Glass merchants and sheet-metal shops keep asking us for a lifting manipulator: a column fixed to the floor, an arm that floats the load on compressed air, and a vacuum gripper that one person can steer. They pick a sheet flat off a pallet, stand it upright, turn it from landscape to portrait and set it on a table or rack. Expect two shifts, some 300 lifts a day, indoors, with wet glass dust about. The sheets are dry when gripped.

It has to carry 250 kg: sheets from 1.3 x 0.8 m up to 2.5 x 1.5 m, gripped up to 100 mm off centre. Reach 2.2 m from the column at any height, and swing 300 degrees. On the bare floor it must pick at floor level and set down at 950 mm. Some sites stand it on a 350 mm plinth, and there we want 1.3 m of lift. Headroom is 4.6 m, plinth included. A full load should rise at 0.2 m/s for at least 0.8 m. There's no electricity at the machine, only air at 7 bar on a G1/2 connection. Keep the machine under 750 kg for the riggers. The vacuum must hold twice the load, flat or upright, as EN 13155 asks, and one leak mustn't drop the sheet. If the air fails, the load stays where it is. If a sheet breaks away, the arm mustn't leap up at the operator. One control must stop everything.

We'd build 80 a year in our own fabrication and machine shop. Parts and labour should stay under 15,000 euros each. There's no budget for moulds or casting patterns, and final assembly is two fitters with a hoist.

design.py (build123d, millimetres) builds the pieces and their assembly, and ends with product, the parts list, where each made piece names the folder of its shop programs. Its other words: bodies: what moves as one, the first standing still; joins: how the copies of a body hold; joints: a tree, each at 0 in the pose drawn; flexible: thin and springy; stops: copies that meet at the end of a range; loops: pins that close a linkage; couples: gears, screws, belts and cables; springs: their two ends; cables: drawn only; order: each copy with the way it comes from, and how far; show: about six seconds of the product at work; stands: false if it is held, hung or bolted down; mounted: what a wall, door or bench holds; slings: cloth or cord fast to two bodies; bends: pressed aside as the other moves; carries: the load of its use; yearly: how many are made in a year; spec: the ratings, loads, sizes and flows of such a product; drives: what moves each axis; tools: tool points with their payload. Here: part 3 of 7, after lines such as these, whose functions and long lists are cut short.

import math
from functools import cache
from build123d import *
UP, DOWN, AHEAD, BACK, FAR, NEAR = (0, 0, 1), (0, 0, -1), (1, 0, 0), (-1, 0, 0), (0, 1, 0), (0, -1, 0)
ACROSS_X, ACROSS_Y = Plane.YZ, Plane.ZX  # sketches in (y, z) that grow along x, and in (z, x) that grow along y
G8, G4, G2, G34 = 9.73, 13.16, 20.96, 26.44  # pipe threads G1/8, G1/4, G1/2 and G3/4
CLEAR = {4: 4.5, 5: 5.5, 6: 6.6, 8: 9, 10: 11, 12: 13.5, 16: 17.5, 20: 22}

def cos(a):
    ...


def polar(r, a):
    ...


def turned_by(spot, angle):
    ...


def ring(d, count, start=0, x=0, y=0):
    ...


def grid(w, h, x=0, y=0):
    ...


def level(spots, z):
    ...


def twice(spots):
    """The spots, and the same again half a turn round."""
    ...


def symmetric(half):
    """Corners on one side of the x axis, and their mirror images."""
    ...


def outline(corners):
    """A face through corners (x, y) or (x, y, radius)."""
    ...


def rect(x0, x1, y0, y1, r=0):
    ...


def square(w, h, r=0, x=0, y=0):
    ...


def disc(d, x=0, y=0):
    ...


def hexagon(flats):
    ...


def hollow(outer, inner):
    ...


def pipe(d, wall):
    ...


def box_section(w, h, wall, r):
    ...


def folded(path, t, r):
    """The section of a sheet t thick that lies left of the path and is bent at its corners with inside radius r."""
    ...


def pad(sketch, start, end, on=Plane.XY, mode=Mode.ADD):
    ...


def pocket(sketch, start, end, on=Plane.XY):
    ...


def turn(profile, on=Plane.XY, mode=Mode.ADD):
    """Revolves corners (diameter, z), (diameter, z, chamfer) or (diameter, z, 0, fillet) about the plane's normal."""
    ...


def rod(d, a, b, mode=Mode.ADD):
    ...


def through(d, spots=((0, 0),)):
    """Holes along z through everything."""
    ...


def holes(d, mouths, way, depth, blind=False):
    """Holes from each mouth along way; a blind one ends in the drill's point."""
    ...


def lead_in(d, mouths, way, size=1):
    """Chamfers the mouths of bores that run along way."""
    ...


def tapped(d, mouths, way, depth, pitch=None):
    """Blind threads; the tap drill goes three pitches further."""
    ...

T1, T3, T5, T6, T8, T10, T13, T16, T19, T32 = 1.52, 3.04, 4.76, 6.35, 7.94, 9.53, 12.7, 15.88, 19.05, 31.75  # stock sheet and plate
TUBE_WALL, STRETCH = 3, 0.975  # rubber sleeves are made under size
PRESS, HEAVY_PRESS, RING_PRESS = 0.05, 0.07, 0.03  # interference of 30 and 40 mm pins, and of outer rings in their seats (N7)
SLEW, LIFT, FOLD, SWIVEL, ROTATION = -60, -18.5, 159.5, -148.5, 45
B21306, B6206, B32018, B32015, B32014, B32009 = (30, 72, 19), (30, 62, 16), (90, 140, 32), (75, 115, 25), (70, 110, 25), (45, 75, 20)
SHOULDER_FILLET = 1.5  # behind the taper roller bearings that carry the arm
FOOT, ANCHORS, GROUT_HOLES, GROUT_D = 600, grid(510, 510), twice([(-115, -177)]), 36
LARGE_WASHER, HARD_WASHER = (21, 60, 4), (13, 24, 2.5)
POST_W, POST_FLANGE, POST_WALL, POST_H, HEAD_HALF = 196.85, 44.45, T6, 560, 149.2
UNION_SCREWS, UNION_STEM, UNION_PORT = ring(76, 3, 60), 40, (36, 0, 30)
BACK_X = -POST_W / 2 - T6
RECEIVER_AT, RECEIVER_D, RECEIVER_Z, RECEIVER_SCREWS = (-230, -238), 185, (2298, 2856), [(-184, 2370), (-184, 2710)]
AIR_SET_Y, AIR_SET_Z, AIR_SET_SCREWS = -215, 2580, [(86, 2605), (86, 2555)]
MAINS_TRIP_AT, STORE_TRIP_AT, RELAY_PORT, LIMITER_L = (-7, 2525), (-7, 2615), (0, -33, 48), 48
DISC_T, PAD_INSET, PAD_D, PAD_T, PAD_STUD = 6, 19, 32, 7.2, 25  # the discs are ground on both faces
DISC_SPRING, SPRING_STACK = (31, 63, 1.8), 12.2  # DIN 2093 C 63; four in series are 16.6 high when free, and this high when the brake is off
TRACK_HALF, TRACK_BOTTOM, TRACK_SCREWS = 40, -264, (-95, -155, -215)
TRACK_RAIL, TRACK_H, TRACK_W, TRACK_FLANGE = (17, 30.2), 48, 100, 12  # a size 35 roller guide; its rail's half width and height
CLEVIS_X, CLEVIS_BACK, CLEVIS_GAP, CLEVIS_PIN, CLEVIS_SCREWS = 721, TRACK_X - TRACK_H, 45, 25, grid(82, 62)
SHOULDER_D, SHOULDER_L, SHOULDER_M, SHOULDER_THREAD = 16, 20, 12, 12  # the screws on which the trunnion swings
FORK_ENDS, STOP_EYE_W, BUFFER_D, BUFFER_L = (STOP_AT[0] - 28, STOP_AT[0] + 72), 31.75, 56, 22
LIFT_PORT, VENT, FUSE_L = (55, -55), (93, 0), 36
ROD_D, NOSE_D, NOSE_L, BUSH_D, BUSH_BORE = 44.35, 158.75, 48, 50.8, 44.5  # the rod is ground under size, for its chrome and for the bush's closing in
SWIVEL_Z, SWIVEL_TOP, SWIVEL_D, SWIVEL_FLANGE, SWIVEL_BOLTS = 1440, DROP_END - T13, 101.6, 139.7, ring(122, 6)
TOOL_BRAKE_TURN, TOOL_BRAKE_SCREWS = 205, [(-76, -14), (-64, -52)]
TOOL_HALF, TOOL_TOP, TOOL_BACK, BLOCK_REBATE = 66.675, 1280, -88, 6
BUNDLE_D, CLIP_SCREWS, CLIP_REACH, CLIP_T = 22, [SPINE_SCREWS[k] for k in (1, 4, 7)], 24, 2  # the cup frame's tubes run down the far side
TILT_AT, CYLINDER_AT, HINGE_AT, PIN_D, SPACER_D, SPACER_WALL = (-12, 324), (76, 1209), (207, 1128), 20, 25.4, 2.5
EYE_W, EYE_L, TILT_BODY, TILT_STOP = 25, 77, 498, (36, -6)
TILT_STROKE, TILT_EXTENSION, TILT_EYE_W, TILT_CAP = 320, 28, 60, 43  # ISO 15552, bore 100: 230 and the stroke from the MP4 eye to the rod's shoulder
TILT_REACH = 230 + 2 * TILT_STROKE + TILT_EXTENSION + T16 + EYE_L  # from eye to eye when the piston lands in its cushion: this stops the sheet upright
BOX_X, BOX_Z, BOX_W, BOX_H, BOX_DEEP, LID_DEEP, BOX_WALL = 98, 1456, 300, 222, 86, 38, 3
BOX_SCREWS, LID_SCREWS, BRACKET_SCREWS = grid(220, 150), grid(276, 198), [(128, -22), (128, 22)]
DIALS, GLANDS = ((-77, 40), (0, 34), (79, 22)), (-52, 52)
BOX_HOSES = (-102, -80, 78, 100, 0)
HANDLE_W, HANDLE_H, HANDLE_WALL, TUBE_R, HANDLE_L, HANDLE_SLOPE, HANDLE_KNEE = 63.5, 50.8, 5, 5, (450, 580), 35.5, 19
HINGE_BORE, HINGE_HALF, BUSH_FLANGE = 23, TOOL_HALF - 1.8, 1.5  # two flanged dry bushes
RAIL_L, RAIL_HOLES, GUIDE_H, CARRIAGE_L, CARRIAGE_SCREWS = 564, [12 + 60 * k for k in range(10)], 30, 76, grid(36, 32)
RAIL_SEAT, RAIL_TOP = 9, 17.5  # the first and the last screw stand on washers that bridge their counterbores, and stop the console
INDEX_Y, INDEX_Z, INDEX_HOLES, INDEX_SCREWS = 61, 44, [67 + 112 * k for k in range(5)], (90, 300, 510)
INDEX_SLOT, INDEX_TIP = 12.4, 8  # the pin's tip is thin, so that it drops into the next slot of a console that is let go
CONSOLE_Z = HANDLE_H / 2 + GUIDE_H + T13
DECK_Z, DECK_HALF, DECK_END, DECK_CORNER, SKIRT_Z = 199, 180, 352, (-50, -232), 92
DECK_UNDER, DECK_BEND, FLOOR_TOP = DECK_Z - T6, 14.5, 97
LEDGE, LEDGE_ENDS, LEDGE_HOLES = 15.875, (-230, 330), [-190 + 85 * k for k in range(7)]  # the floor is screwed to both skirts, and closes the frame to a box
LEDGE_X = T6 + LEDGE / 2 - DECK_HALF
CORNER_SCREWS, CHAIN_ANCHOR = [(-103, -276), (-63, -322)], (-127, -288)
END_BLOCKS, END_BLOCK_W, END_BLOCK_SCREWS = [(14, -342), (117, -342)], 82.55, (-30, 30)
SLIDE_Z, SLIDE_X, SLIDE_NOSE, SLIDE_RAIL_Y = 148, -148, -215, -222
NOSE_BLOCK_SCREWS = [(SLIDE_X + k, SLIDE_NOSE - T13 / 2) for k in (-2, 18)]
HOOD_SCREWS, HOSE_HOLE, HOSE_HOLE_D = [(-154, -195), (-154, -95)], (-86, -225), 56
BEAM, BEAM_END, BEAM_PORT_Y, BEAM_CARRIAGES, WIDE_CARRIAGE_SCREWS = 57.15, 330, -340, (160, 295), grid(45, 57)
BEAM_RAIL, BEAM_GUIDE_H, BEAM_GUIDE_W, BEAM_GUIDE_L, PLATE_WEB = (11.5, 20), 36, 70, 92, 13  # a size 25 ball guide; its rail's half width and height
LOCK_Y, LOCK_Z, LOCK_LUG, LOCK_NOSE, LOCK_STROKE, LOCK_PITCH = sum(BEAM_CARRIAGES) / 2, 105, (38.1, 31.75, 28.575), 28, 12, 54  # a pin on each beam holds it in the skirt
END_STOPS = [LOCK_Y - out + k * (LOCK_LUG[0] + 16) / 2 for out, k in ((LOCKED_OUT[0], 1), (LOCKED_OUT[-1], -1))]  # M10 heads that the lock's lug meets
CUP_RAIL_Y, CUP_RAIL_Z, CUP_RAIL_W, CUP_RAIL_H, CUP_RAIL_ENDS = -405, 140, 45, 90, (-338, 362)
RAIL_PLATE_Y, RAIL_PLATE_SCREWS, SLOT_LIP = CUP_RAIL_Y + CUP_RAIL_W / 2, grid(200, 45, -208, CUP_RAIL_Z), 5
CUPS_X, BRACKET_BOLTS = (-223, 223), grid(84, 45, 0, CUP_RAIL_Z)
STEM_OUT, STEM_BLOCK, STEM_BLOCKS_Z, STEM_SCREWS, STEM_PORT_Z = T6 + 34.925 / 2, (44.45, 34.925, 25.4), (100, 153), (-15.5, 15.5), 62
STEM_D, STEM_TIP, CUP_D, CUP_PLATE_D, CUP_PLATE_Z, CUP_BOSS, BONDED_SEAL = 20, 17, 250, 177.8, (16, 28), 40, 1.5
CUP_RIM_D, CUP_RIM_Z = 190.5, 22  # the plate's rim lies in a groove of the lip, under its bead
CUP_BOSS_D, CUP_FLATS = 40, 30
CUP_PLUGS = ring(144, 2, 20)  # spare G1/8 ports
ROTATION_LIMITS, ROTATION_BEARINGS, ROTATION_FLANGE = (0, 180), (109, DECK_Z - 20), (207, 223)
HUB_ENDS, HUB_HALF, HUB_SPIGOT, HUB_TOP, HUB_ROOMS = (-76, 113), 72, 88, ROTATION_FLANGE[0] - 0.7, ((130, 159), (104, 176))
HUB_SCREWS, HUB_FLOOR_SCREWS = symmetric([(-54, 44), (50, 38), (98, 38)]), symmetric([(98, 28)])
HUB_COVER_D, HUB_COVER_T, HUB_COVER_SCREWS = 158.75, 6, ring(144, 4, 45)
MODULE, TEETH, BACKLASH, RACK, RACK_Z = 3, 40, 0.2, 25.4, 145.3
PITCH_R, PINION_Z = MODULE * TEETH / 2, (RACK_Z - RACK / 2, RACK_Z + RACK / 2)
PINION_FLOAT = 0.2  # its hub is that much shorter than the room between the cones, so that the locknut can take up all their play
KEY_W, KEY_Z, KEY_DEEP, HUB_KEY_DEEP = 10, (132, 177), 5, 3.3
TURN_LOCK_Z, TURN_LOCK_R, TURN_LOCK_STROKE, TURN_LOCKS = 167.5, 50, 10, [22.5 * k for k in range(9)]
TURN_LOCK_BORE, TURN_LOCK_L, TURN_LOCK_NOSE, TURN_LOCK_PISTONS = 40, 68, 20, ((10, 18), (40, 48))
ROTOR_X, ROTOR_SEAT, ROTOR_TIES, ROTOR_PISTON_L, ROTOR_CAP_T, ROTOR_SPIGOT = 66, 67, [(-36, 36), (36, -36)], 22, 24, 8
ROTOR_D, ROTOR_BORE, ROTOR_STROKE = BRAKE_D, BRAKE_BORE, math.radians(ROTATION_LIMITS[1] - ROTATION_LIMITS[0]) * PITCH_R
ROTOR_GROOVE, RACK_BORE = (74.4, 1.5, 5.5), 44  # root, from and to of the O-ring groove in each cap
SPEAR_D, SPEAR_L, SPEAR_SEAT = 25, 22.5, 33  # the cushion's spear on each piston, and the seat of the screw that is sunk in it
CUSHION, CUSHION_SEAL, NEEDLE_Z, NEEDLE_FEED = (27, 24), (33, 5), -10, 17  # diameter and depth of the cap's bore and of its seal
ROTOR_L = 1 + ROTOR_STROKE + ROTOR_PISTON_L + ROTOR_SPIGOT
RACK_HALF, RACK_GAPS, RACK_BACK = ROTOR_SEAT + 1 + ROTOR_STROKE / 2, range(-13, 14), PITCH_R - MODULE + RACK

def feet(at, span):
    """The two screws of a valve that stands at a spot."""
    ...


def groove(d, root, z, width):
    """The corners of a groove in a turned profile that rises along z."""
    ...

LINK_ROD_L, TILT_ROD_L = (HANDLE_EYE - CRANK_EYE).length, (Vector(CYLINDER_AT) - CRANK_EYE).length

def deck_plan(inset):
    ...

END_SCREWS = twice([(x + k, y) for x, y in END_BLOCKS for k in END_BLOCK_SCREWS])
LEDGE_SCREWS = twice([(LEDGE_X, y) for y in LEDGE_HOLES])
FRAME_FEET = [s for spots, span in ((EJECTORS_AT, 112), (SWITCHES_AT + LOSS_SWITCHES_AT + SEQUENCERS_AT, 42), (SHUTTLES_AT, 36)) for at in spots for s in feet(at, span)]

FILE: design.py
def make_ledge():
    """Welded inside each skirt."""
    with BuildPart() as p:
        pad(square(LEDGE, LEDGE, x=FLOOR_TOP + LEDGE / 2, y=LEDGE_X), *LEDGE_ENDS, ACROSS_Y)
        holes(6, [(LEDGE_X, y, FLOOR_TOP) for y in LEDGE_HOLES], UP, LEDGE)
        holes(10, [(LEDGE_X - LEDGE / 2, y, LOCK_Z) for y in END_STOPS], AHEAD, LEDGE)
    return p.part


def make_floor():
    with BuildPart() as p:
        pad(outline([(*c, 3) for c in deck_plan(T6 + 0.6)]), 0, T5)
        through(CLEAR[5], END_SCREWS)
        through(CLEAR[6], LEDGE_SCREWS + HUB_FLOOR_SCREWS)
        through(4, FRAME_FEET)
    return p.part


def make_end_spacer():
    height = DECK_UNDER - FLOOR_TOP
    with BuildPart() as p:
        pad(square(END_BLOCK_W, 15.875), 0, height)
        tapped(5, [(x, 0, 0) for x in END_BLOCK_SCREWS], UP, 14)
        tapped(5, [(x, 0, height) for x in END_BLOCK_SCREWS], DOWN, 14)
    return p.part


def make_chain_anchor():
    """Under the deck's cut corner; it holds the fixed end of a rail's drag chain."""
    with BuildPart() as p:
        pad(outline([(-101, -260, 5), (-48, -321, 5), (-62, -334, 5), (-101, -292, 6), (-124, -311, 14), (-149, -284, 14)]), 0, T1)
        through(CLEAR[5], CORNER_SCREWS)
        through(21, [CHAIN_ANCHOR])
    return p.part


def make_rotation_hub():
    """One block holds the upper bearing, the lower one's cover, both barrels and the rack's pad, so that the mesh hangs on no screwed joint."""
    seat, ((wide, low), (narrow, high)), ledge = B32009[1] - RING_PRESS, HUB_ROOMS, FLOOR_TOP + HUB_COVER_T
    with BuildPart() as p:
        pad(rect(*HUB_ENDS, -HUB_HALF, HUB_HALF), FLOOR_TOP, DECK_UNDER)
        pad(disc(HUB_SPIGOT), DECK_UNDER, HUB_TOP)
        pocket(disc(HUB_COVER_D + 1.25), FLOOR_TOP, ledge)
        for d, start, end in ((wide, ledge, low), (narrow, low, high), (68, high, ROTATION_BEARINGS[1]), (seat, ROTATION_BEARINGS[1], HUB_TOP)):
            pocket(disc(d), start, end)
        lead_in(seat, [(0, 0, HUB_TOP)], DOWN, 0.8)
        lead_in(wide, [(0, 0, ledge)], UP, 0.5)
        holes(RACK_BORE, [(ROTOR_X, -HUB_HALF, RACK_Z)], FAR, 2 * HUB_HALF)
        for k in (1, -1):
            holes(ROTOR_D + 0.1, [(ROTOR_X, k * HUB_HALF, RACK_Z)], (0, -k, 0), HUB_HALF - ROTOR_SEAT)
            tapped(8, [(ROTOR_X + x, k * HUB_HALF, RACK_Z + z) for x, z in ROTOR_TIES], (0, -k, 0), 20)
        tapped(8, level(HUB_SCREWS, DECK_UNDER), DOWN, 16)
        tapped(6, level(HUB_COVER_SCREWS, ledge) + level(HUB_FLOOR_SCREWS, FLOOR_TOP), UP, 13)
        holes(20, [(HUB_ENDS[1], 0, RACK_Z)], BACK, HUB_ENDS[1] - ROTOR_X)
        holes(16, [(0, -HUB_HALF, TURN_LOCK_Z)], FAR, HUB_HALF - 40)
    return p.part


def make_hub_cover():
    """The frame rests on its flange."""
    seat, spigot, ledge, shoulder = B32009[1] - RING_PRESS, HUB_ROOMS[0][0] - 0.1, FLOOR_TOP + HUB_COVER_T, ROTATION_BEARINGS[0] + B32009[2]
    with BuildPart() as p:
        turn([(seat, FLOOR_TOP, 0.8), (HUB_COVER_D, FLOOR_TOP, 0.5), (HUB_COVER_D, ledge), (spigot, ledge), (spigot, shoulder + 2.8, 0.8), (68, shoulder + 2.8), (68, shoulder), (seat, shoulder)])
        through(CLEAR[6], HUB_COVER_SCREWS)
        for x, y in HUB_COVER_SCREWS:
            turn([(0, 0), (2.24 * 6, 0), (0, 1.12 * 6)], Plane((x, y, FLOOR_TOP)), Mode.SUBTRACT)
    return p.part


def make_rotation_spindle():
    """Its tail is M45 x 1.5 for a KM9 nut; the keyways take two DIN 6885 keys 10 x 8."""
    seat, (low, high) = B32009[0], ROTATION_FLANGE
    with BuildPart() as p:
        turn([(0, FLOOR_TOP + 1), (seat, FLOOR_TOP + 1, 1), (seat, DECK_Z, 0, 1), (55, DECK_Z, 0.8), (55, low), (101.6, low, 1), (101.6, high, 1), (0, high)])
        for start, end in ((seat / 2 - KEY_DEEP, seat), (-seat, KEY_DEEP - seat / 2)):
            pocket(rect(-KEY_W / 2, KEY_W / 2, *KEY_Z, KEY_W / 2), start, end, ACROSS_X)
    return p.part


def make_pinion():
    """With the ring that the locking pin enters; its hub stands on the lower cone."""
    bore, low, high = B32009[0] + 0.04, ROTATION_BEARINGS[0] + B32009[2], ROTATION_BEARINGS[1] - PINION_FLOAT
    base, root, tip = PITCH_R * cos(20), PITCH_R - 1.25 * MODULE, PITCH_R + MODULE

    def flank(r):
        roll = math.acos(min(base / r, 1))
        return math.degrees((math.pi * MODULE / 2 - BACKLASH) / (2 * PITCH_R) + math.tan(math.radians(20)) - math.radians(20) - math.tan(roll) + roll)

    radii = (root, root + 1, root + 2.2, PITCH_R, (PITCH_R + tip) / 2, tip)
    tooth = [(r, -flank(r)) for r in radii] + [(r, flank(r)) for r in reversed(radii)]
    with BuildPart() as p:
        pad(outline([polar(r, a + 360 * k / TEETH) for k in range(TEETH) for r, a in tooth]), *PINION_Z)
        pad(disc(2 * TURN_LOCK_R), PINION_Z[1], TURN_LOCK_Z + 8)
        pad(disc(57), low, high)
        through(bore)
        lead_in(bore, [(0, 0, high)], DOWN, 0.8)
        pocket(square(B32009[0] + 2 * HUB_KEY_DEEP, KEY_W, 0.5), 0, DECK_Z)
        for a in TURN_LOCKS:
            holes(10.3, [(*polar(TURN_LOCK_R, a - ROTATION - 90), TURN_LOCK_Z)], (*polar(-1, a - ROTATION - 90), 0), 10, blind=True)
    return p.part


def make_rack():
    tip, root, slope = PITCH_R - MODULE - 1, PITCH_R + 1.25 * MODULE, math.tan(math.radians(20))
    with BuildPart() as p:
        pad(rect(RACK_Z - RACK / 2, RACK_Z + RACK / 2, PITCH_R - MODULE, RACK_BACK), -RACK_HALF, RACK_HALF, ACROSS_Y)
        for k in RACK_GAPS:
            half = [(x, math.pi * MODULE / 4 + (PITCH_R - x) * slope, r) for x, r in ((tip, 0), (root, 0.3 * MODULE))]
            pocket(outline([(x, y + k * math.pi * MODULE, r) for x, y, r in symmetric(half)]), 0, DECK_Z)
        for k in (1, -1):
            tapped(10, [(ROTOR_X, k * RACK_HALF, RACK_Z)], (0, -k, 0), 20)
    return p.part


def make_rack_pad():
    """M20 x 1.5; screwed in behind the mesh until the backlash is right, and locked."""
    with BuildPart() as p:
        turn([(0, 0), (20, 0, 1.2), (20, 49, 1.2), (0, 49)])
        holes(4, [(10, 0, 44.5)], BACK, 20)
    return p.part

def make_rotor_barrel():
    with BuildPart() as p:
        turn([(ROTOR_BORE, 0, 0.8), (ROTOR_D, 0, 0.5), (ROTOR_D, ROTOR_L, 0.5), (ROTOR_BORE, ROTOR_L, 0.8)])
    return p.part


def make_rotor_piston():
    """z = 0 on the rack's end; grooved for a guide band and an O-ring. The spear's tapered nose opens the cushion's seal."""
    d, tip = ROTOR_BORE - 0.5, ROTOR_PISTON_L + SPEAR_L
    spear = [(SPEAR_D, ROTOR_PISTON_L), (SPEAR_D, tip - 3), (SPEAR_D - 2, tip), (17, tip), (17, SPEAR_SEAT), (10.2, SPEAR_SEAT)]
    with BuildPart() as p:
        turn([(10.2, 0), (d, 0, 0.5), *groove(d, ROTOR_BORE - 3.1, 7, 8), *groove(d, 74.4, 16, 4), (d, ROTOR_PISTON_L, 0.5), *spear])
    return p.part


def make_rotor_cap():
    """Spigot up; the piston lands on it. For the last 19 degrees the spear shuts the way to the G1/8 port, and the air must pass the needle."""
    d, (root, low, high), side = ROTOR_BORE - 0.1, ROTOR_GROOVE, -ROTOR_D / 2
    with BuildPart() as p:
        pad(square(ROTOR_D, ROTOR_D, 4), -ROTOR_CAP_T, 0)
        turn([(0, 0), (d, 0), *groove(d, root, (low + high) / 2, high - low), (d, ROTOR_SPIGOT, 0.8), (0, ROTOR_SPIGOT)])
        for bore, depth in (CUSHION, CUSHION_SEAL):
            holes(bore, [(0, 0, ROTOR_SPIGOT)], DOWN, depth)
        lead_in(CUSHION_SEAL[0], [(0, 0, ROTOR_SPIGOT)], DOWN, 0.5)
        through(G8)
        through(CLEAR[8], ROTOR_TIES)
        tapped(8, [(side, 0, NEEDLE_Z)], AHEAD, 15)
        holes(3, [(side, 0, NEEDLE_Z)], AHEAD, ROTOR_D / 2)
        holes(3, [(side + NEEDLE_FEED, 0, ROTOR_SPIGOT)], DOWN, ROTOR_SPIGOT - NEEDLE_Z)
    return p.part


def make_nose_block():
    """Takes the M22 x 1.5 nose of an ISO 6432 cylinder, and leans clear of the deck's bend."""
    corners = [(-19, SLIDE_Z - 19, 8), (19, SLIDE_Z - 19, 8), (27, DECK_UNDER - 20), (27, DECK_UNDER), (-10, DECK_UNDER), (-19, SLIDE_Z + 22)]
    with BuildPart() as p:
        pad(outline(corners), 0, T13)
        through(22, [(0, SLIDE_Z)])
        tapped(5, [(x - SLIDE_X, DECK_UNDER, T13 / 2) for x, _ in NOSE_BLOCK_SCREWS], NEAR, 14)
    return p.part


def make_hose_hood():
    with BuildPart() as p:
        pad(folded([(DECK_Z + 36, -104), (DECK_Z + 36, -142), (DECK_Z, -142), (DECK_Z, -163)], T1, 2), -214, -76, ACROSS_Y)
        pad(rect(-163, -104, -214, -76, 6), DECK_Z, DECK_Z + 40, mode=Mode.INTERSECT)
        through(CLEAR[5], HOOD_SCREWS)
    return p.part


def make_beam():
    """Welded shut at both ends, it is the vacuum tank of one circuit; the port is G1/8."""
    with BuildPart() as p:
        pad(box_section(BEAM, BEAM, TUBE_WALL, TUBE_R), RAIL_PLATE_Y + T8, BEAM_END, ACROSS_Y)
        holes(G8, [(0, BEAM_PORT_Y, -BEAM / 2)], UP, TUBE_WALL)
    return p.part


def make_beam_cap():
    with BuildPart() as p:
        pad(square(BEAM - TUBE_WALL, BEAM - TUBE_WALL, TUBE_R - TUBE_WALL / 2), 0, T3)
    return p.part


def make_carriage_plate():
    """The carriages lie in its slot, whose sides take the load across the rail."""
    half = BEAM_GUIDE_W / 2 + 0.1
    with BuildPart() as p:
        pad(rect(BEAM_CARRIAGES[0] - 35, BEAM_END, SLIDE_Z - 42, 202, 4), 0, T16)
        pad(rect(LOCK_Y - 30, LOCK_Y + 30, LOCK_Z - 30, SLIDE_Z, 22), 0, T16)
        pocket(rect(0, BEAM_END + 1, SLIDE_Z - half, SLIDE_Z + half), PLATE_WEB, T16)
        through(27, [(LOCK_Y, LOCK_Z)])
        through(6, [(y + dy, SLIDE_Z + dz) for y in BEAM_CARRIAGES for dy, dz in WIDE_CARRIAGE_SCREWS])
    return p.part


def make_lock_lug():
    """Carries the locking pin's cylinder, M22 x 1.5, close to the skirt, and meets the end stops."""
    with BuildPart() as p:
        pad(square(*LOCK_LUG[:2]), 0, LOCK_LUG[2])
        through(22)
    return p.part


def make_beam_gusset():
    with BuildPart() as p:
        pad(outline([(0, 0), (0, 24), (-8, 24, 2), (-50, 3), (-50, 0)]), 0, T6)
    return p.part


def make_rail_plate():
    with BuildPart() as p:
        pad(square(228, 78, 4, -208, CUP_RAIL_Z + 4), 0, T8)
        through(CLEAR[8], RAIL_PLATE_SCREWS)
        through(10, [(SLIDE_X, SLIDE_Z)])
    return p.part


def slot_profile():
    """45 x 90 with six 10 mm T-slots, in (y, z)."""
    w, h = CUP_RAIL_W / 2, CUP_RAIL_H / 2
    slot = [(-5, 0), (-5, SLOT_LIP), (-10, SLOT_LIP), (-10, 8), (-5, 13), (5, 13), (10, 8), (10, SLOT_LIP), (5, SLOT_LIP), (5, 0)]
    half = [(a, -h + b) for a, b in slot] + [(w, -h)] + [(w - b, z + a) for z in (-w, w) for a, b in slot] + [(w, h)]
    corners = [[(i * x, j * z) for x, z in ((12, 35), (20, 35), (20, 42.5), (12, 42.5))] for i in (1, -1) for j in (1, -1)]
    return twice(half), [twice([(-20, -10), (-14, -10), (-8, -15.5), (8, -15.5), (14, -10), (20, -10)]), *(ring(10, 12, 0, 0, z) for z in (-w, w)), *corners]


def make_cup_rail():
    rim, voids = slot_profile()
    with BuildPart() as p:
        pad(Face(outline(rim).outer_wire(), [outline(v).outer_wire() for v in voids]), *CUP_RAIL_ENDS, ACROSS_X)
    return p.part


BLOCK_SCREWS_XZ = [(x, z + STEM_BLOCK[2] / 2) for z in STEM_BLOCKS_Z for x in STEM_SCREWS]


def make_cup_bracket():
    with BuildPart() as p:
        pad(square(112, 84, 5, 0, CUP_RAIL_Z), 0, T6)
        through(CLEAR[8], BRACKET_BOLTS)
        through(5, BLOCK_SCREWS_XZ)
    return p.part


def make_stem_block():
    w, deep, high = STEM_BLOCK
    with BuildPart() as p:
        pad(square(w, deep), 0, high)
        through(STEM_D)
        holes(CLEAR[5], [(x, -deep / 2, high / 2) for x in STEM_SCREWS], FAR, deep)
    return p.part


STEM_TOP = STEM_BLOCKS_Z[1] + STEM_BLOCK[2]


def make_cup_stem():
    """Its tail is M16 x 1.5 with a bonded seal under the shoulder, the port G1/8."""
    with BuildPart() as p:
        turn([(0, STEM_TIP), (16, STEM_TIP, 1.2), (16, CUP_BOSS - 3), (13.6, CUP_BOSS - 3), (13.6, CUP_BOSS), (28.575, CUP_BOSS, 0.5), (28.575, STEM_BLOCKS_Z[0], 0.5), (STEM_D - 0.04, STEM_BLOCKS_Z[0]), (STEM_D - 0.04, STEM_TOP, 0.8), (0, STEM_TOP)])
        holes(6, [(0, 0, STEM_TIP)], UP, STEM_PORT_Z - STEM_TIP + 4, blind=True)
        tapped(8, [(0, 0, STEM_TOP)], DOWN, 18)
        tapped(G8, [(28.575 / 2, 0, STEM_PORT_Z)], BACK, 10)
    return p.part


def make_cup_plate():
    """Its boss is square, for a spanner."""
    (low, high), top = CUP_PLATE_Z, CUP_BOSS - BONDED_SEAL
    with BuildPart() as p:
        turn([(16, low), (CUP_RIM_D, low, 0.5), (CUP_RIM_D, CUP_RIM_Z, 0.5), (CUP_PLATE_D, CUP_RIM_Z), (CUP_PLATE_D, high, 1), (CUP_BOSS_D, high), (CUP_BOSS_D, top), (16, top)])
        pocket(hollow(disc(2 * CUP_BOSS_D), outline(ring(CUP_FLATS / cos(45), 4))), high, top)
        through(G8, CUP_PLUGS)
    return p.part


# ---------------------------------------------------------------- bought: standard fasteners

FLATS = {4: 7, 5: 8, 6: 10, 8: 13, 10: 16, 12: 18, 16: 24, 20: 30}
KEYS = {4: 3, 5: 4, 6: 5, 8: 6, 10: 8, 12: 10, 16: 14}
CAP_HEADS = {4: 7, 5: 8.5, 6: 10, 8: 13, 10: 16, 12: 18, 16: 24}
BUTTON_HEADS = {4: 7.6, 5: 9.5, 6: 10.5, 8: 14, 10: 17.5}
BOLT_HEADS = {8: 5.3, 10: 6.4, 12: 7.5, 16: 10}
NUTS = {4: 3.2, 5: 4.7, 6: 5.2, 8: 6.8, 10: 8.4, 12: 10.8, 16: 14.8, 20: 18}
FULL_NUTS = {8: 9.5, 12: 14.9, 16: 19.1}  # ISO 7040, over the insert
WASHERS = {6: (6.4, 12, 1.6), 12: HARD_WASHER, 16: (17, 30, 3)}


def hex_body(m, height):
    flats = FLATS[m]
    pad(hexagon(flats), 0, height)
    turn([(0, 0), (flats, 0), (flats * 1.16, flats * 0.064), (flats * 1.16, height - flats * 0.064), (flats, height), (0, height)], mode=Mode.INTERSECT)


@cache
def fastener(name):
    """A screw, nut, washer, dowel or rod by its standard and size."""
    standard, size = name.split()
    m, length = (float(v) for v in (size.lstrip("M") + "x0").split("x")[:2])
    shank = [(0, -length), (m, -length, min(0.6, 0.12 * m))]
    with BuildPart() as p:
        if standard == "ISO4762":
            turn([*shank, (m, 0), (CAP_HEADS[m], 0), (CAP_HEADS[m], m, 0.1 * m), (0, m)])
            pocket(hexagon(KEYS[m]), 0.45 * m, m)
        elif standard == "ISO7380":
            head, high = BUTTON_HEADS[m], 0.55 * m
            turn([*shank, (m, 0), (head, 0), (head, 0.15 * high), (0.9 * head, 0.4 * high), (0.68 * head, 0.76 * high), (0.42 * head, high), (0, high)])
            pocket(hexagon(0.6 * m), 0.3 * high, high)
        elif standard == "ISO10642":
            turn([*shank, (m, -0.62 * m), (2.24 * m, 0), (0, 0)])
            pocket(hexagon(0.62 * m), -0.44 * m, 0)
        elif standard == "ISO4017":
            hex_body(m, BOLT_HEADS[m])
            turn([*shank, (m, 0), (0, 0)])
        elif standard == "ROD":
            turn([*shank, (m, 0), (0, 0)])
        elif standard == "ISO2338":
            turn([(0, 0), (m, 0, 0.06 * m), (m, length, 0.06 * m), (0, length)])
        elif standard == "ISO7089":
            pad(hollow(disc(WASHERS[m][1]), disc(WASHERS[m][0])), 0, WASHERS[m][2])
        else:
            hex_body(m, m / 2 if standard == "ISO4035" else NUTS[m])
            if standard in ("ISO10511", "ISO7040"):
                high = FULL_NUTS[m] if standard == "ISO7040" else 1.2 * m
                turn([(0, NUTS[m]), (0.94 * FLATS[m], NUTS[m]), (0.8 * FLATS[m], high), (0, high)])
            through(m)
    return p.part


def make_keeper_screw():
    with BuildPart() as p:
        turn([(0, -12), (6, -12, 0.6), (6, 0), (16, 0), (16, 1.2), (10.5, 1.2), (9, 2.8), (5, 4.2), (0, 4.2)])
        pocket(hexagon(4), 1.8, 4.2)
    return p.part


def make_shoulder_screw():
    shoulder, tip = SHOULDER_D - 0.04, -SHOULDER_L - SHOULDER_THREAD  # the shoulder is f9
    with BuildPart() as p:
        turn([(0, tip), (SHOULDER_M, tip, 0.9), (SHOULDER_M, -SHOULDER_L), (shoulder, -SHOULDER_L), (shoulder, 0), (24, 0), (24, 5, 1), (0, 5)])
        pocket(hexagon(8), 0.5, 5)
    return p.part


def make_slot_nut():
    with BuildPart() as p:
        pad(outline([(-9.5, 0), (-4.8, 0), (-4.8, 2), (4.8, 2), (4.8, 0), (9.5, 0), (9.5, -3), (5, -7.3), (-5, -7.3), (-9.5, -3)]), -10, 10, ACROSS_X)
        through(8)
    return p.part


def make_clamp_lever():
    with BuildPart() as p:
        turn([(0, -18), (8, -18, 0.6), (8, 0), (14, 0), (14, 12), (18, 14), (18, 36, 3), (0, 36)])
        pad(outline([(22, 5), (34, 5), (50, 68, 3), (44, 70, 2)]), -5, 5, ACROSS_Y)
    return p.part


def make_circlip():
    """DIN 471, for a 30 shaft."""
    with BuildPart() as p:
        pad(disc(35.6, y=-1), 0, 1.5)
        pad(square(13, 7, 2, y=15.8), 0, 1.5)
        through(28.6)
        pocket(rect(-1, 1, 0, 22), 0, 1.5)
        through(2, [(-3.8, 16.8), (3.8, 16.8)])
    return p.part


def make_grease_nipple():
    with BuildPart() as p:
        turn([(0, -5), (6, -5, 0.5), (6, 3), (4.5, 4), (4.5, 6), (6.5, 7.5), (6.5, 8.5), (3, 10.5), (0, 10.5)])
        pad(hexagon(7), 0, 3)
    return p.part


def make_hose_clip():
    """A rubber-lined P-clip; the origin is under its screw."""
    r = BUNDLE_D / 2 + CLIP_T
    with BuildPart() as p:
        pad(hollow(disc(2 * r, r, CLIP_REACH), disc(BUNDLE_D, r, CLIP_REACH)), -6, 6, ACROSS_Y)
        pad(rect(-7, CLIP_REACH, -6, 6), 0, CLIP_T - 0.1)
        pad(rect(-7, CLIP_REACH - 6, -6, 6), 0, CLIP_T)
        through(CLEAR[5])
    return p.part


def make_key():
    with BuildPart() as p:
        pad(rect(-KEY_W / 2, KEY_W / 2, *KEY_Z, KEY_W / 2), B32009[0] / 2 - KEY_DEEP, B32009[0] / 2 - KEY_DEEP + 8, ACROSS_X)
    return p.part


# ---------------------------------------------------------------- bought: bearings, seals and guides


@cache
def sleeve(inside, outside, width):
    """A plain ring: a washer, seal, bush, guide band or ring nut."""
    with BuildPart() as p:
        pad(hollow(disc(outside), disc(inside)), 0, width)
    return p.part


def raceway(size, play):
    d, outside, width = size
    land = d + (outside - d) / 3 + play
    return [(land, width / 2 - 4), (land - 4, width / 2 - 2), (land - 4, width / 2 + 2), (land, width / 2 + 4)]


@cache
def inner_ring(size):
    d, _, width = size
    race = raceway(size, 0)
    with BuildPart() as p:
        turn([(d, 0, 0.5), (race[0][0], 0), *race, (race[0][0], width), (d, width, 0.5)])
    return p.part


@cache
def outer_ring(size):
    """With the rolling elements, and a sealed bearing's seals."""
    d, outside, width = size
    race, land = raceway(size, 0.1), outside - (outside - d) / 5
    with BuildPart() as p:
        turn([(race[0][0], 1), (land, 1), (land, 0), (outside, 0, 0.5), (outside, width, 0.5), (land, width), (land, width - 1), (race[0][0], width - 1), *race[::-1]])
    return p.part


@cache
def cone(size):
    """A taper roller bearing's inner ring and rollers, wide end up."""
    d, outside, width = size
    step = (outside - d) / 10
    with BuildPart() as p:
        turn([(d, 0, 0.5), (d + 4 * step, 0), (d + 5 * step, 1), (d + 8 * step, width - 4), (d + 5 * step, width - 2), (d + 5 * step, width), (d, width, SHOULDER_FILLET)])
    return p.part


@cache
def cup(size):
    d, outside, width = size
    step = (outside - d) / 10
    with BuildPart() as p:
        turn([(d + 5 * step + 0.1, 1), (d + 5 * step + 0.1, 0), (outside, 0, 0.5), (outside, width - 4, 0.5), (d + 8 * step + 0.1, width - 4)])
    return p.part


@cache
def locknut(d, outside, width):
    with BuildPart() as p:
        turn([(d, 0), (outside, 0, 1), (outside, width - 3), ((d + outside) / 2, width), (d, width)])
        for k in range(4):
            pocket(square(6, 8, x=outside / 2), 0, width, Plane(origin=(0, 0, 0), x_dir=(*polar(1, 90 * k), 0), z_dir=UP))
    return p.part


@cache
def o_ring(bore, cord):
    with BuildPart() as p:
        Torus((bore + cord) / 2, cord / 2)
    return p.part


def rail_section(half, high, play=0.0):
    """A ball rail in (y, z), with a race in each flank."""
    side = [(half + play, 0), (half + play, 0.4 * high), (half - 2.5 + play, 0.55 * high), (half - 2.5 + play, 0.65 * high), (half + play, 0.8 * high), (half + play, high + play)]
    return outline(side + [(-y, z) for y, z in reversed(side)])


def make_ball_rail():
    """Size 20, M5 at 60."""
    with BuildPart() as p:
        pad(rail_section(10, RAIL_TOP), 0, RAIL_L, ACROSS_X)
        through(6, [(x, 0) for x in RAIL_HOLES])
        holes(9.5, [(x, 0, RAIL_SEAT) for x in RAIL_HOLES], UP, RAIL_TOP - RAIL_SEAT)
    return p.part


def carriage(half, high, top, wide, length, flange):
    """A carriage on a rail of that size; its flange is as wide as wide."""
    pad(rect(-half - 12, half + 12, 4.6, top - 2), -length / 2, length / 2, ACROSS_X)
    pad(rect(-wide / 2, wide / 2, top - flange, top), 11 - length / 2, length / 2 - 11, ACROSS_X)
    pocket(rail_section(half, high, 0.05), -length, length, ACROSS_X)


def make_console_carriage():
    with BuildPart() as p:
        carriage(10, RAIL_TOP, GUIDE_H, 44, CARRIAGE_L, 20)
        holes(5, level(CARRIAGE_SCREWS, GUIDE_H), DOWN, 8)
    return p.part


def make_beam_rail():
    """M6 at 60."""
    with BuildPart() as p:
        pad(rail_section(*BEAM_RAIL), 0, RAIL_L, ACROSS_X)
        through(7, [(x, 0) for x in RAIL_HOLES])
        holes(11, [(x, 0, BEAM_RAIL[1]) for x in RAIL_HOLES], DOWN, 9)
    return p.part


def make_beam_carriage():
    with BuildPart() as p:
        carriage(*BEAM_RAIL, BEAM_GUIDE_H, BEAM_GUIDE_W, BEAM_GUIDE_L, 10)
        through(CLEAR[6], WIDE_CARRIAGE_SCREWS)
    return p.part


def make_track_rail():
    """Tapped from below; x runs down the track."""
    with BuildPart() as p:
        pad(rail_section(*TRACK_RAIL), 38, 248, ACROSS_X)
        holes(8, [(-z, 0, 0) for z in TRACK_SCREWS], UP, 17)
    return p.part


def make_track_carriage():
    with BuildPart() as p:
        carriage(*TRACK_RAIL, TRACK_H, TRACK_W, 151.5, TRACK_FLANGE)
        through(CLEAR[8], [(b, a) for a, b in CLEVIS_SCREWS])
    return p.part


def make_hinge_bush():
    """z = 0 under its flange."""
    with BuildPart() as p:
        turn([(PIN_D + 0.02, -20), (HINGE_BORE + 0.05, -20, 0.5), (HINGE_BORE + 0.05, 0), (30, 0), (30, BUSH_FLANGE), (PIN_D + 0.02, BUSH_FLANGE, 0.5)])
    return p.part


def make_rod_end():
    """Size 20, M20 x 1.5 female; the shank points up."""
    with BuildPart() as p:
        pad(disc(50), -9, 9, ACROSS_Y)
        pad(disc(29), -EYE_W / 2, EYE_W / 2, ACROSS_Y)
        turn([(0, 18), (17.9, 18), (17.9, 26), (24.6, 34), (24.6, EYE_L - 14), (30, EYE_L - 14), (30, EYE_L, 1), (0, EYE_L)])
        pocket(disc(PIN_D), -20, 20, ACROSS_Y)
        holes(20, [(0, 0, EYE_L)], DOWN, 33)
    return p.part


# ---------------------------------------------------------------- bought: air equipment


@cache
def elbow_fitting(thread, tube, high):
    """A push-in elbow; the thread points down, the tube leaves along x at that height."""
    with BuildPart() as p:
        rod(thread, (0, 0, -7), (0, 0, 0))
        pad(hexagon(thread + 3), 0, 5)
        rod(tube + 4, (0, 0, 5), (0, 0, high + tube / 2 + 2))
        rod(tube + 3.6, (0, 0, high), (tube + 10, 0, high))
    return p.part


def make_rotor_valve():
    """A banjo valve, G1/8, with its throttle screw on top; the thread points down, the tube leaves along x."""
    with BuildPart() as p:
        rod(G8, (0, 0, -7), (0, 0, 0))
        pad(hexagon(14), 0, 5)
        turn([(0, 5), (16, 5), (16, 26, 1), (6, 26), (6, 29), (0, 29)])
        rod(13, (0, 0, 16), (24, 0, 16))
    return p.part


def make_cup_fitting():
    """A straight push-in fitting, G1/8; the thread points down."""
    with BuildPart() as p:
        rod(G8, (0, 0, -7), (0, 0, 0))
        pad(hexagon(15), 0, 9)
        rod(14, (0, 0, 9), (0, 0, 22))
    return p.part


def make_filter_head():
    """z = 0 on its ports, x = 0 at the inlet socket; its nipple ends in a push-in fitting."""
    with BuildPart() as p:
        rod(G2, (-10, 0, 0), (22, 0, 0))
        rod(18, (-34, 0, 0), (-10, 0, 0))
        pad(hexagon(24), 0, 9, ACROSS_X)
        pad(square(64, 60, 8, x=53), -40, 32)
        rod(24, (85, 0, 0), (97, 0, 0))
    return p.part


def make_filter_bowl():
    with BuildPart() as p:
        turn([(0, -156), (10, -156), (10, -137), (58, -137, 5), (62, -40), (0, -40)], Plane((53, 0, 0)))
        for x, y in ring(62, 4, 45, 53):
            pocket(square(7, 7, x=x, y=y), -122, -50)
    return p.part


def make_inlet_valve():
    upright, barbs = Plane((124, 0, 0)), [corner for z in (-156, -148, -140) for corner in ((12.5, z), (14.5, z + 7), (12.5, z + 7))]
    with BuildPart() as p:
        rod(24, (97, 0, 0), (106, 0, 0))
        revolve(Plane((106, 0, 0), z_dir=AHEAD) * disc(24), Axis((106, 0, -18), FAR), 90)
        turn([(0, -156), *barbs, (12.5, -132), (14, -131), (14, -98), (26, -98), (26, -82), (31, -78), (31, -54), (26, -50), (26, -36), (21, -36), (21, -30), (30, -30, 1), (30, -18, 2), (0, -18)], upright)
        for flats, low, high in ((22, -108, -98), (27, -97, -84), (27, -48, -37)):
            pad(hexagon(flats), low, high, upright)
        rod(12, (124, 0, -66), (152, 0, -66))
        pad(outline([(-74, 150), (-58, 150), (-50, 190, 5), (-66, 192, 5)]), -2, 2, ACROSS_Y)
    return p.part


def make_receiver():
    """12 litres, 1.6 MPa, with two feet and a weld seam at each head; the origin is on its axis."""
    (low, high), r, reach = RECEIVER_Z, RECEIVER_D / 2, BACK_X - RECEIVER_AT[0]
    with BuildPart() as p:
        for wall, mode in ((0, Mode.ADD), (3, Mode.SUBTRACT)):
            revolve(Plane.XZ * outline([(0, low + wall), (r - wall, low + 12 + wall, 62 - wall), (r - wall, high - 12 - wall, 62 - wall), (0, high - wall)]), Axis.Z, mode=mode)
            if not wall:
                for y, z in RECEIVER_SCREWS:
                    pad(rect(40, reach, y - RECEIVER_AT[1] - 16, y - RECEIVER_AT[1] + 16), z - 25, z + 25)
                rod(26, (0, 0, low - 12), (0, 0, low + 6))
                rod(26, (0, 0, high - 6), (0, 0, high + 10))
                rod(24, (80, 0, 2715), (112, 0, 2715))
                for z in (low + 76, high - 76):
                    turn([(RECEIVER_D - 2, z - 4), (RECEIVER_D + 3, z - 3, 0, 1.5), (RECEIVER_D + 3, z + 3, 0, 1.5), (RECEIVER_D - 2, z + 4)])
        rod(10, (0, 0, low - 32), (0, 0, low - 12))
        holes(10, [(reach, y - RECEIVER_AT[1], z) for y, z in RECEIVER_SCREWS], BACK, 20)
        holes(G2, [(0, 0, high + 10)], DOWN, 16)
    return p.part


def make_check_valve():
    """Stands on the receiver's side boss."""
    with BuildPart() as p:
        rod(20, (112, 0, 2715), (122, 0, 2715))
        turn([(0, 2703), (20, 2703, 3), (20, 2748), (0, 2748)], Plane((124, 0, 0)))
        for flats, low, high in ((27, 2748, 2796), (32, 2796, 2820), (19, 2820, 2828)):
            pad(hexagon(flats), low, high, Plane((124, 0, 0)))
        rod(18, (124, 0, 2828), (124, 0, 2838))
    return p.part


def make_air_set():
    """Filter-regulator with a slotted bowl guard, and shut-off valve with a knob, a padlock eye and a ribbed silencer, on their wall bracket; the origin is between the ports."""
    wall = -HEAD_HALF - T19 - AIR_SET_Y
    with BuildPart() as p:
        pad(square(56, 54, 5, x=-28), -42, 48)
        turn([(0, 48), (44, 48), (40, 78), (42, 78), (42, 114, 3), (0, 114)], Plane((-28, 0, 0)))
        turn([(0, -172), (14, -172), (14, -148), (46, -148, 8), (50, -42), (0, -42)], Plane((-28, 0, 0)))
        pad(square(56, 52, 4, x=30), -26, 26)
        rod(30, (0, 0, 0), (4, 0, 0))
        ribs = [corner for z in range(-138, -70, 10) for corner in groove(30, 25, z, 4)]
        turn([(0, -150), (30, -150, 3), *ribs, (30, -62), (42, -58), (42, -26), (0, -26)], Plane((30, 0, 0)))
        for x, y in ring(50, 4, 45, -28):
            pocket(disc(9, x, y), -126, -74)
            pocket(disc(9, x, y), -68, -54)
        for x, y in ring(44, 12, 0, -28):
            pocket(disc(5, x, y), 82, 114)
        turn([(0, 26), (44, 26), (44, 33, 1), (0, 33)], Plane((30, 0, 0)))
        pad(square(44, 22, 8, x=27), 33, 62)
        pad(hollow(rect(26, 52, 47, 62, 3), disc(8, 42, 55)), -2, 2, ACROSS_Y)
        rod(20, (58, 0, 0), (74, 0, 0))
        pad(rect(10, 50, 20, wall), -20, 20)
        pad(rect(10, 96, wall - 3, wall), -36, 36)
        holes(CLEAR[6], [(x, wall - 3, z - AIR_SET_Z) for x, z in AIR_SET_SCREWS], FAR, 3)
    return p.part


@cache
def valve(w, h, deep, span, m, knob=0):
    """A valve body on a foot plate with two screw holes; z points away from its wall."""
    with BuildPart() as p:
        pad(square(w, span + 2.5 * m, 3), 0, 4)
        pad(square(w, h, 3), 4, deep)
        if knob:
            turn([(0, deep), (knob, deep), (knob, deep + 0.8 * knob, 2), (0, deep + 0.8 * knob)])
        through(CLEAR[m], feet((0, 0), span))
    return p.part


def make_relay_valve():
    with BuildPart() as p:
        add(valve(66, 66, 72, 90, 6))
        holes(G2, [RELAY_PORT], FAR, 14)
    return p.part


def make_flow_limiter():
    """G1/2 male, and a push-in end for the lift hose."""
    with BuildPart() as p:
        rod(G2, (0, 0, -12), (0, 0, 0))
        pad(hexagon(27), 0, LIMITER_L - 12)
        rod(20, (0, 0, LIMITER_L - 12), (0, 0, LIMITER_L))
    return p.part


def make_supply_union():
    high = UNION_PORT[2]
    with BuildPart() as p:
        turn([(0, -UNION_STEM), (22, -UNION_STEM, 1), (22, -12), (44, -12, 1), (44, 0), (90, 0), (90, 4, 0.5), (44, 4), (44, high + 14, 2), (0, high + 14)])
        rod(20, (0, 0, high), UNION_PORT)
        through(CLEAR[6], UNION_SCREWS)
    return p.part


def make_dump_valve():
    """G3/4 male; its silencer is the ribbed end."""
    ribs = [corner for z in (52, 60, 68) for corner in groove(44, 39, z, 4)]
    with BuildPart() as p:
        rod(G34, (0, 0, -14), (0, 0, 0))
        pad(hexagon(36), 0, 10)
        turn([(0, 10), (50, 10, 1), (50, 46, 1), (44, 46), *ribs, (44, 76, 2), (0, 76)])
    return p.part


def make_landing_valve():
    """G1/8 male, with its setting screw on top."""
    with BuildPart() as p:
        rod(G8, (0, 0, -7), (0, 0, 0))
        pad(hexagon(17), 0, 7)
        turn([(0, 7), (24, 7, 1), (24, 48, 2), (10, 48), (10, 56), (0, 56)])
    return p.part


def make_cushion_needle():
    """M8; z = 0 on the cap's side, and its point stands in the mouth of the way to the port."""
    with BuildPart() as p:
        turn([(0, -24), (1, -24), (2.8, -18), (5, -17), (5, -13), (8, -13, 0.6), (8, 0, 0.6), (0, 0)])
        pocket(hexagon(4), -4, 0)
    return p.part


def make_brake_spring():
    """Four disc springs in series, as they stand with the brake off."""
    (bore, d, t), high = DISC_SPRING, SPRING_STACK / 4
    outside = [(d - 2, 0), (d, 0), (d, t), (bore + 2, high), (d, 2 * high - t), (d, 2 * high + t), (bore + 2, 3 * high), (d, 4 * high - t), (d, 4 * high), (d - 2, 4 * high)]
    inside = [(bore, 3 * high + t), (bore, 3 * high - t), (d - 2, 2 * high), (bore, high + t), (bore, high - t)]
    with BuildPart() as p:
        turn(outside + inside)
    return p.part


def make_flow_fuse():
    """G1/2 male and female."""
    with BuildPart() as p:
        rod(G2, (0, 0, -12), (0, 0, 0))
        pad(hexagon(27), 0, FUSE_L)
        holes(G2, [(0, 0, FUSE_L)], DOWN, 14)
    return p.part


def make_blocking_valve():
    with BuildPart() as p:
        rod(G2, (0, 0, -12), (0, 0, 0))
        pad(hexagon(27), 0, 8)
        turn([(0, 8), (34, 8), (34, 42, 2), (0, 42)])
    return p.part


def make_rod_gaiter():
    pleats = [(d, 18 + 8 * k) for k, d in enumerate((164, 134, 164, 106, 158, 78, 146, 68, 128, 58, 104))]
    outside = [(NOSE_D + 2, 0), (NOSE_D + 2, 10), *pleats, (ROD_D + 4, 104), (ROD_D + 4, 114)]
    inside = [(NOSE_D, 0), (NOSE_D, 10), *((d - 6, z) for d, z in pleats), (ROD_D - 0.9, 104), (ROD_D - 0.9, 114)]
    with BuildPart() as p:
        turn(outside + inside[::-1])
    return p.part


def make_gaiter_clip():
    d = NOSE_D + 1.6
    with BuildPart() as p:
        pad(pipe(d + 1.4, 0.7), 0.5, 9.5)
        pad(square(22, 10, 2, y=d / 2 + 5.3), 0.5, 9.5)
    return p.part


def make_silencer():
    with BuildPart() as p:
        rod(G8, (0, 0, -7), (0, 0, 0))
        turn([(0, 0), (18, 0), (18, 8), (13, 24, 2), (0, 24)])
    return p.part


def make_brake_pad():
    """Lining down; the M10 stud points up from its back at z = 0."""
    with BuildPart() as p:
        turn([(0, -PAD_T), (PAD_D, -PAD_T, 0.5), (PAD_D, 0), (10, 0), (10, PAD_STUD, 0.6), (0, PAD_STUD)])
        pocket(hexagon(5), PAD_STUD - 5, PAD_STUD)
    return p.part


def make_tool_caliper():
    """Lever caliper with its own small cylinder, on a foot; drawn on the x axis."""
    jaw = (SWIVEL_Z - T5 - 0.5, SWIVEL_Z + 0.5)
    screws = [turned_by(s, -TOOL_BRAKE_TURN) for s in TOOL_BRAKE_SCREWS]
    with BuildPart() as p:
        pad(rect(66, 104, -26, 26, 4), TOOL_TOP, TOOL_TOP + 8)
        pad(rect(92, 122, -10, 10), TOOL_TOP + 8, 1328)
        for y in (-14, 10):
            pad(outline([(1310, 92, 5), (1310, 122, 5), (1412, 126, 8), (1412, 90, 5)]), y, y + 4, ACROSS_Y)
        pad(outline([(1392, 96), (1392, 122), (1432, 122), (1452, 108), (1452, 66), (jaw[1], 66), (jaw[1], 89), (jaw[0], 89), (jaw[0], 66), (1420, 66), (1416, 96)]), -10, 10, ACROSS_Y)
        for z in (1372, 1402):
            rod(12, (109, -25, z), (109, 25, z))
        through(CLEAR[6], screws)
    return p.part


@cache
def socket_plug(d, length, key):
    with BuildPart() as p:
        turn([(0, -length), (d, -length, 0.6), (d, 0), (0, 0)])
        pocket(hexagon(key), -length / 2, 0)
    return p.part


def make_tilt_barrel():
    """ISO 15552, bore 100, with an MP4 rear eye; the origin is in the eye."""
    back, nose, half = -42 - TILT_CAP, TILT_CAP - TILT_BODY, TILT_EYE_W / 2
    flank = [(54.5, -54.5, 10), (54.5, -32), (52.5, -30), (52.5, 30), (54.5, 32)]
    with BuildPart() as p:
        pad(outline([(21, -21, 21), (21, 21, 21), (-42, 30), (-42, -30)]), -half, half, ACROSS_Y)
        pocket(disc(PIN_D), -half, half, ACROSS_Y)
        pad(square(112, 112, 10), back, -42)
        pad(outline([(*turned_by(c[:2], 90 * k), *c[2:]) for k in range(4) for c in flank]), nose, back)
        pad(square(112, 112, 10), -TILT_BODY, nose)
        rod(48, (0, 0, -TILT_BODY - 18), (0, 0, -TILT_BODY))
        pocket(disc(100), nose, back)
        pocket(disc(25.1), -TILT_BODY - 18, nose)
        holes(16, level(grid(89, 89), -TILT_BODY), UP, 5)
        rod(20, (56, 22, 22 - TILT_BODY), (76, 22, 22 - TILT_BODY))
        rod(14, (68, 22, 22 - TILT_BODY), (68, 22, 54 - TILT_BODY))
    return p.part

def make_tilt_rod():
    """With its piston."""
    shoulder, piston = EYE_L - TILT_ROD_L + T16, TILT_CAP - TILT_BODY + TILT_REACH - TILT_ROD_L
    with BuildPart() as p:
        turn([(0, shoulder - 40), (20, shoulder - 40, 1), (20, shoulder), (25, shoulder), (25, piston), (99.9, piston), (99.9, piston + 50), (0, piston + 50)])
    return p.part


def make_slide_barrel():
    """ISO 6432, bore 25; y = 0 at its nose's shoulder."""
    with BuildPart() as p:
        turn([(10.1, -20), (22, -20, 1), (22, 0), (27, 0), (27, 425, 2), (0, 425), (0, 385), (10.1, 385)], ACROSS_Y)
    return p.part


def make_nose_nut():
    with BuildPart() as p:
        pad(hollow(hexagon(27), disc(22)), 0, 6)
    return p.part


def make_slide_rod():
    """y = 0 at its tip."""
    with BuildPart() as p:
        turn([(0, 0), (10, 0, 0.6), (10, 540), (0, 540)], ACROSS_Y)
    return p.part


def make_index_barrel():
    with BuildPart() as p:
        turn([(12.1, -T13), (16, -T13), (16, 0), (20, 0), (20, 38, 1), (0, 38), (0, 22), (16, 22), (16, 8), (12.1, 8)])
    return p.part


def make_index_pin():
    strip = INDEX_Z - CONSOLE_Z
    with BuildPart() as p:
        turn([(0, strip - 6), (INDEX_TIP, strip - 6, 0.3), (INDEX_TIP, strip + 2), (12, strip + 6), (12, 8), (15.9, 8), (15.9, 12), (0, 12)])
    return p.part


@cache
def pin_barrel(nose, nose_l, pin, stroke):
    """A locking pin's cylinder, bore 20; z = 0 under its body."""
    with BuildPart() as p:
        turn([(pin + 0.1, -nose_l), (nose, -nose_l, 1), (nose, 0), (26, 0), (26, 30 + stroke, 1), (0, 30 + stroke), (0, 16 + stroke), (20, 16 + stroke), (20, 10), (pin + 0.1, 10)])
    return p.part


@cache
def lock_pin(pin, reach):
    with BuildPart() as p:
        turn([(0, -reach), (pin, -reach, 0.8), (pin, 10), (19.9, 10), (19.9, 16), (0, 16)])
    return p.part


def make_turn_lock_barrel():
    """Two chambers, one behind the other; z = 0 under its body."""
    rooms = [corner for low, high in TURN_LOCK_PISTONS[::-1] for corner in ((10.1, high + TURN_LOCK_STROKE), (TURN_LOCK_BORE, high + TURN_LOCK_STROKE), (TURN_LOCK_BORE, low), (10.1, low))]
    with BuildPart() as p:
        turn([(10.1, -TURN_LOCK_NOSE), (16, -TURN_LOCK_NOSE, 1), (16, 0), (46, 0, 1), (46, TURN_LOCK_L, 1), (0, TURN_LOCK_L), (0, rooms[0][1]), *rooms[1:]])
    return p.part


def make_turn_lock_pin():
    reach = TURN_LOCK_NOSE + TURN_LOCK_STROKE
    with BuildPart() as p:
        turn([(0, -reach), (10, -reach, 0.8), (10, TURN_LOCK_PISTONS[1][0]), (0, TURN_LOCK_PISTONS[1][0])])
        for low, high in TURN_LOCK_PISTONS:
            pad(disc(TURN_LOCK_BORE - 0.1), low, high)
    return p.part


def make_cup_lip():
    """Double-lip vacuum cup, 250 across; it is stretched over the plate's rim, and its bead stands round the plate."""
    low, top, root = CUP_PLATE_Z[0], CUP_PLATE_Z[1] + 2, STRETCH * CUP_RIM_D
    bead = [(208, 16), (206, top, 0, 4), (CUP_PLATE_D + 0.2, top, 1), (CUP_PLATE_D + 0.2, CUP_RIM_Z), (root, CUP_RIM_Z), (root, low)]
    with BuildPart() as p:
        turn([(CUP_D, 0), (CUP_D, 2), (214, 13), *bead, (164, low), (164, 12), (182, 2), (188, 2), (180, 11), (200, 10), (CUP_D - 8, 0)])
    return p.part


@cache
def grommet(hole, deep=6):
    """A push-in rubber bush; z = 0 under its flange."""
    with BuildPart() as p:
        turn([(hole - 6, -deep), (hole / STRETCH, -deep, 1), (hole / STRETCH, 0), (hole + 6, 0), (hole + 6, 2, 0.6), (hole - 6, 2, 0.6)])
    return p.part


def make_grout_cap():
    """A dished push-in cap; z = 0 under its rim."""
    d = GROUT_D / STRETCH
    with BuildPart() as p:
        turn([(0, -8), (d, -8, 1), (d, 0), (d + 6, 0), (d + 6, 3, 0, 1.4), (d - 4, 3, 0, 1.4), (d - 4, -5, 0, 4), (0, -5)])
    return p.part


def make_stop_buffer():
    with BuildPart() as p:
        turn([(20 * STRETCH, 0), (BUFFER_D, 0, 2), (BUFFER_D, BUFFER_L, 2), (20 * STRETCH, BUFFER_L)])
    return p.part


@cache
def buffer(d, high, stud):
    """A round buffer; its M8 stud points down."""
    with BuildPart() as p:
        turn([(0, -stud), (8, -stud, 0.6), (8, 0), (d, 0), (d, high, 3), (0, high)])
    return p.part


# ---------------------------------------------------------------- bought: valve box and controls; z points at the operator


def make_valve_box():
    with BuildPart() as p:
        pad(square(BOX_W, BOX_H, 12), 0, BOX_DEEP)
        pocket(square(BOX_W - 2 * BOX_WALL, BOX_H - 2 * BOX_WALL, 9), BOX_WALL, BOX_DEEP)
        for x, y in LID_SCREWS:
            pad(disc(19, x, y), BOX_WALL, BOX_DEEP)
        holes(6, level(LID_SCREWS, BOX_DEEP), DOWN, 18)
        through(CLEAR[6], BOX_SCREWS)
        holes(25, [(x, -BOX_H / 2, 62) for x in GLANDS], FAR, BOX_WALL)
        holes(14, [(x, -BOX_H / 2, 20) for x in BOX_HOSES], FAR, BOX_WALL)
    return p.part


def make_box_lid():
    with BuildPart() as p:
        pad(square(BOX_W, BOX_H, 12), 0, LID_DEEP)
        fillet(p.faces().sort_by(Axis.Z)[-1].edges(), 4)
        pocket(square(BOX_W - 56, BOX_H - 2 * BOX_WALL, 3), 0, LID_DEEP - BOX_WALL)
        pocket(square(BOX_W - 2 * BOX_WALL, BOX_H - 56, 3), 0, LID_DEEP - BOX_WALL)
        for x, y in LID_SCREWS:
            pocket(square(32, 32, 8, x + math.copysign(5, x), y + math.copysign(5, y)), 14, LID_DEEP)
        through(CLEAR[6], LID_SCREWS)
        for x, d in DIALS:
            through(d + 0.3, [(x, 0)])
    return p.part


def make_logic_block():
    with BuildPart() as p:
        add(valve(52, 30, 28, 42, 4))
        for x, y in grid(26, 15):
            pad(square(25, 14, 1.5, x, y), 28, 52)
    return p.part
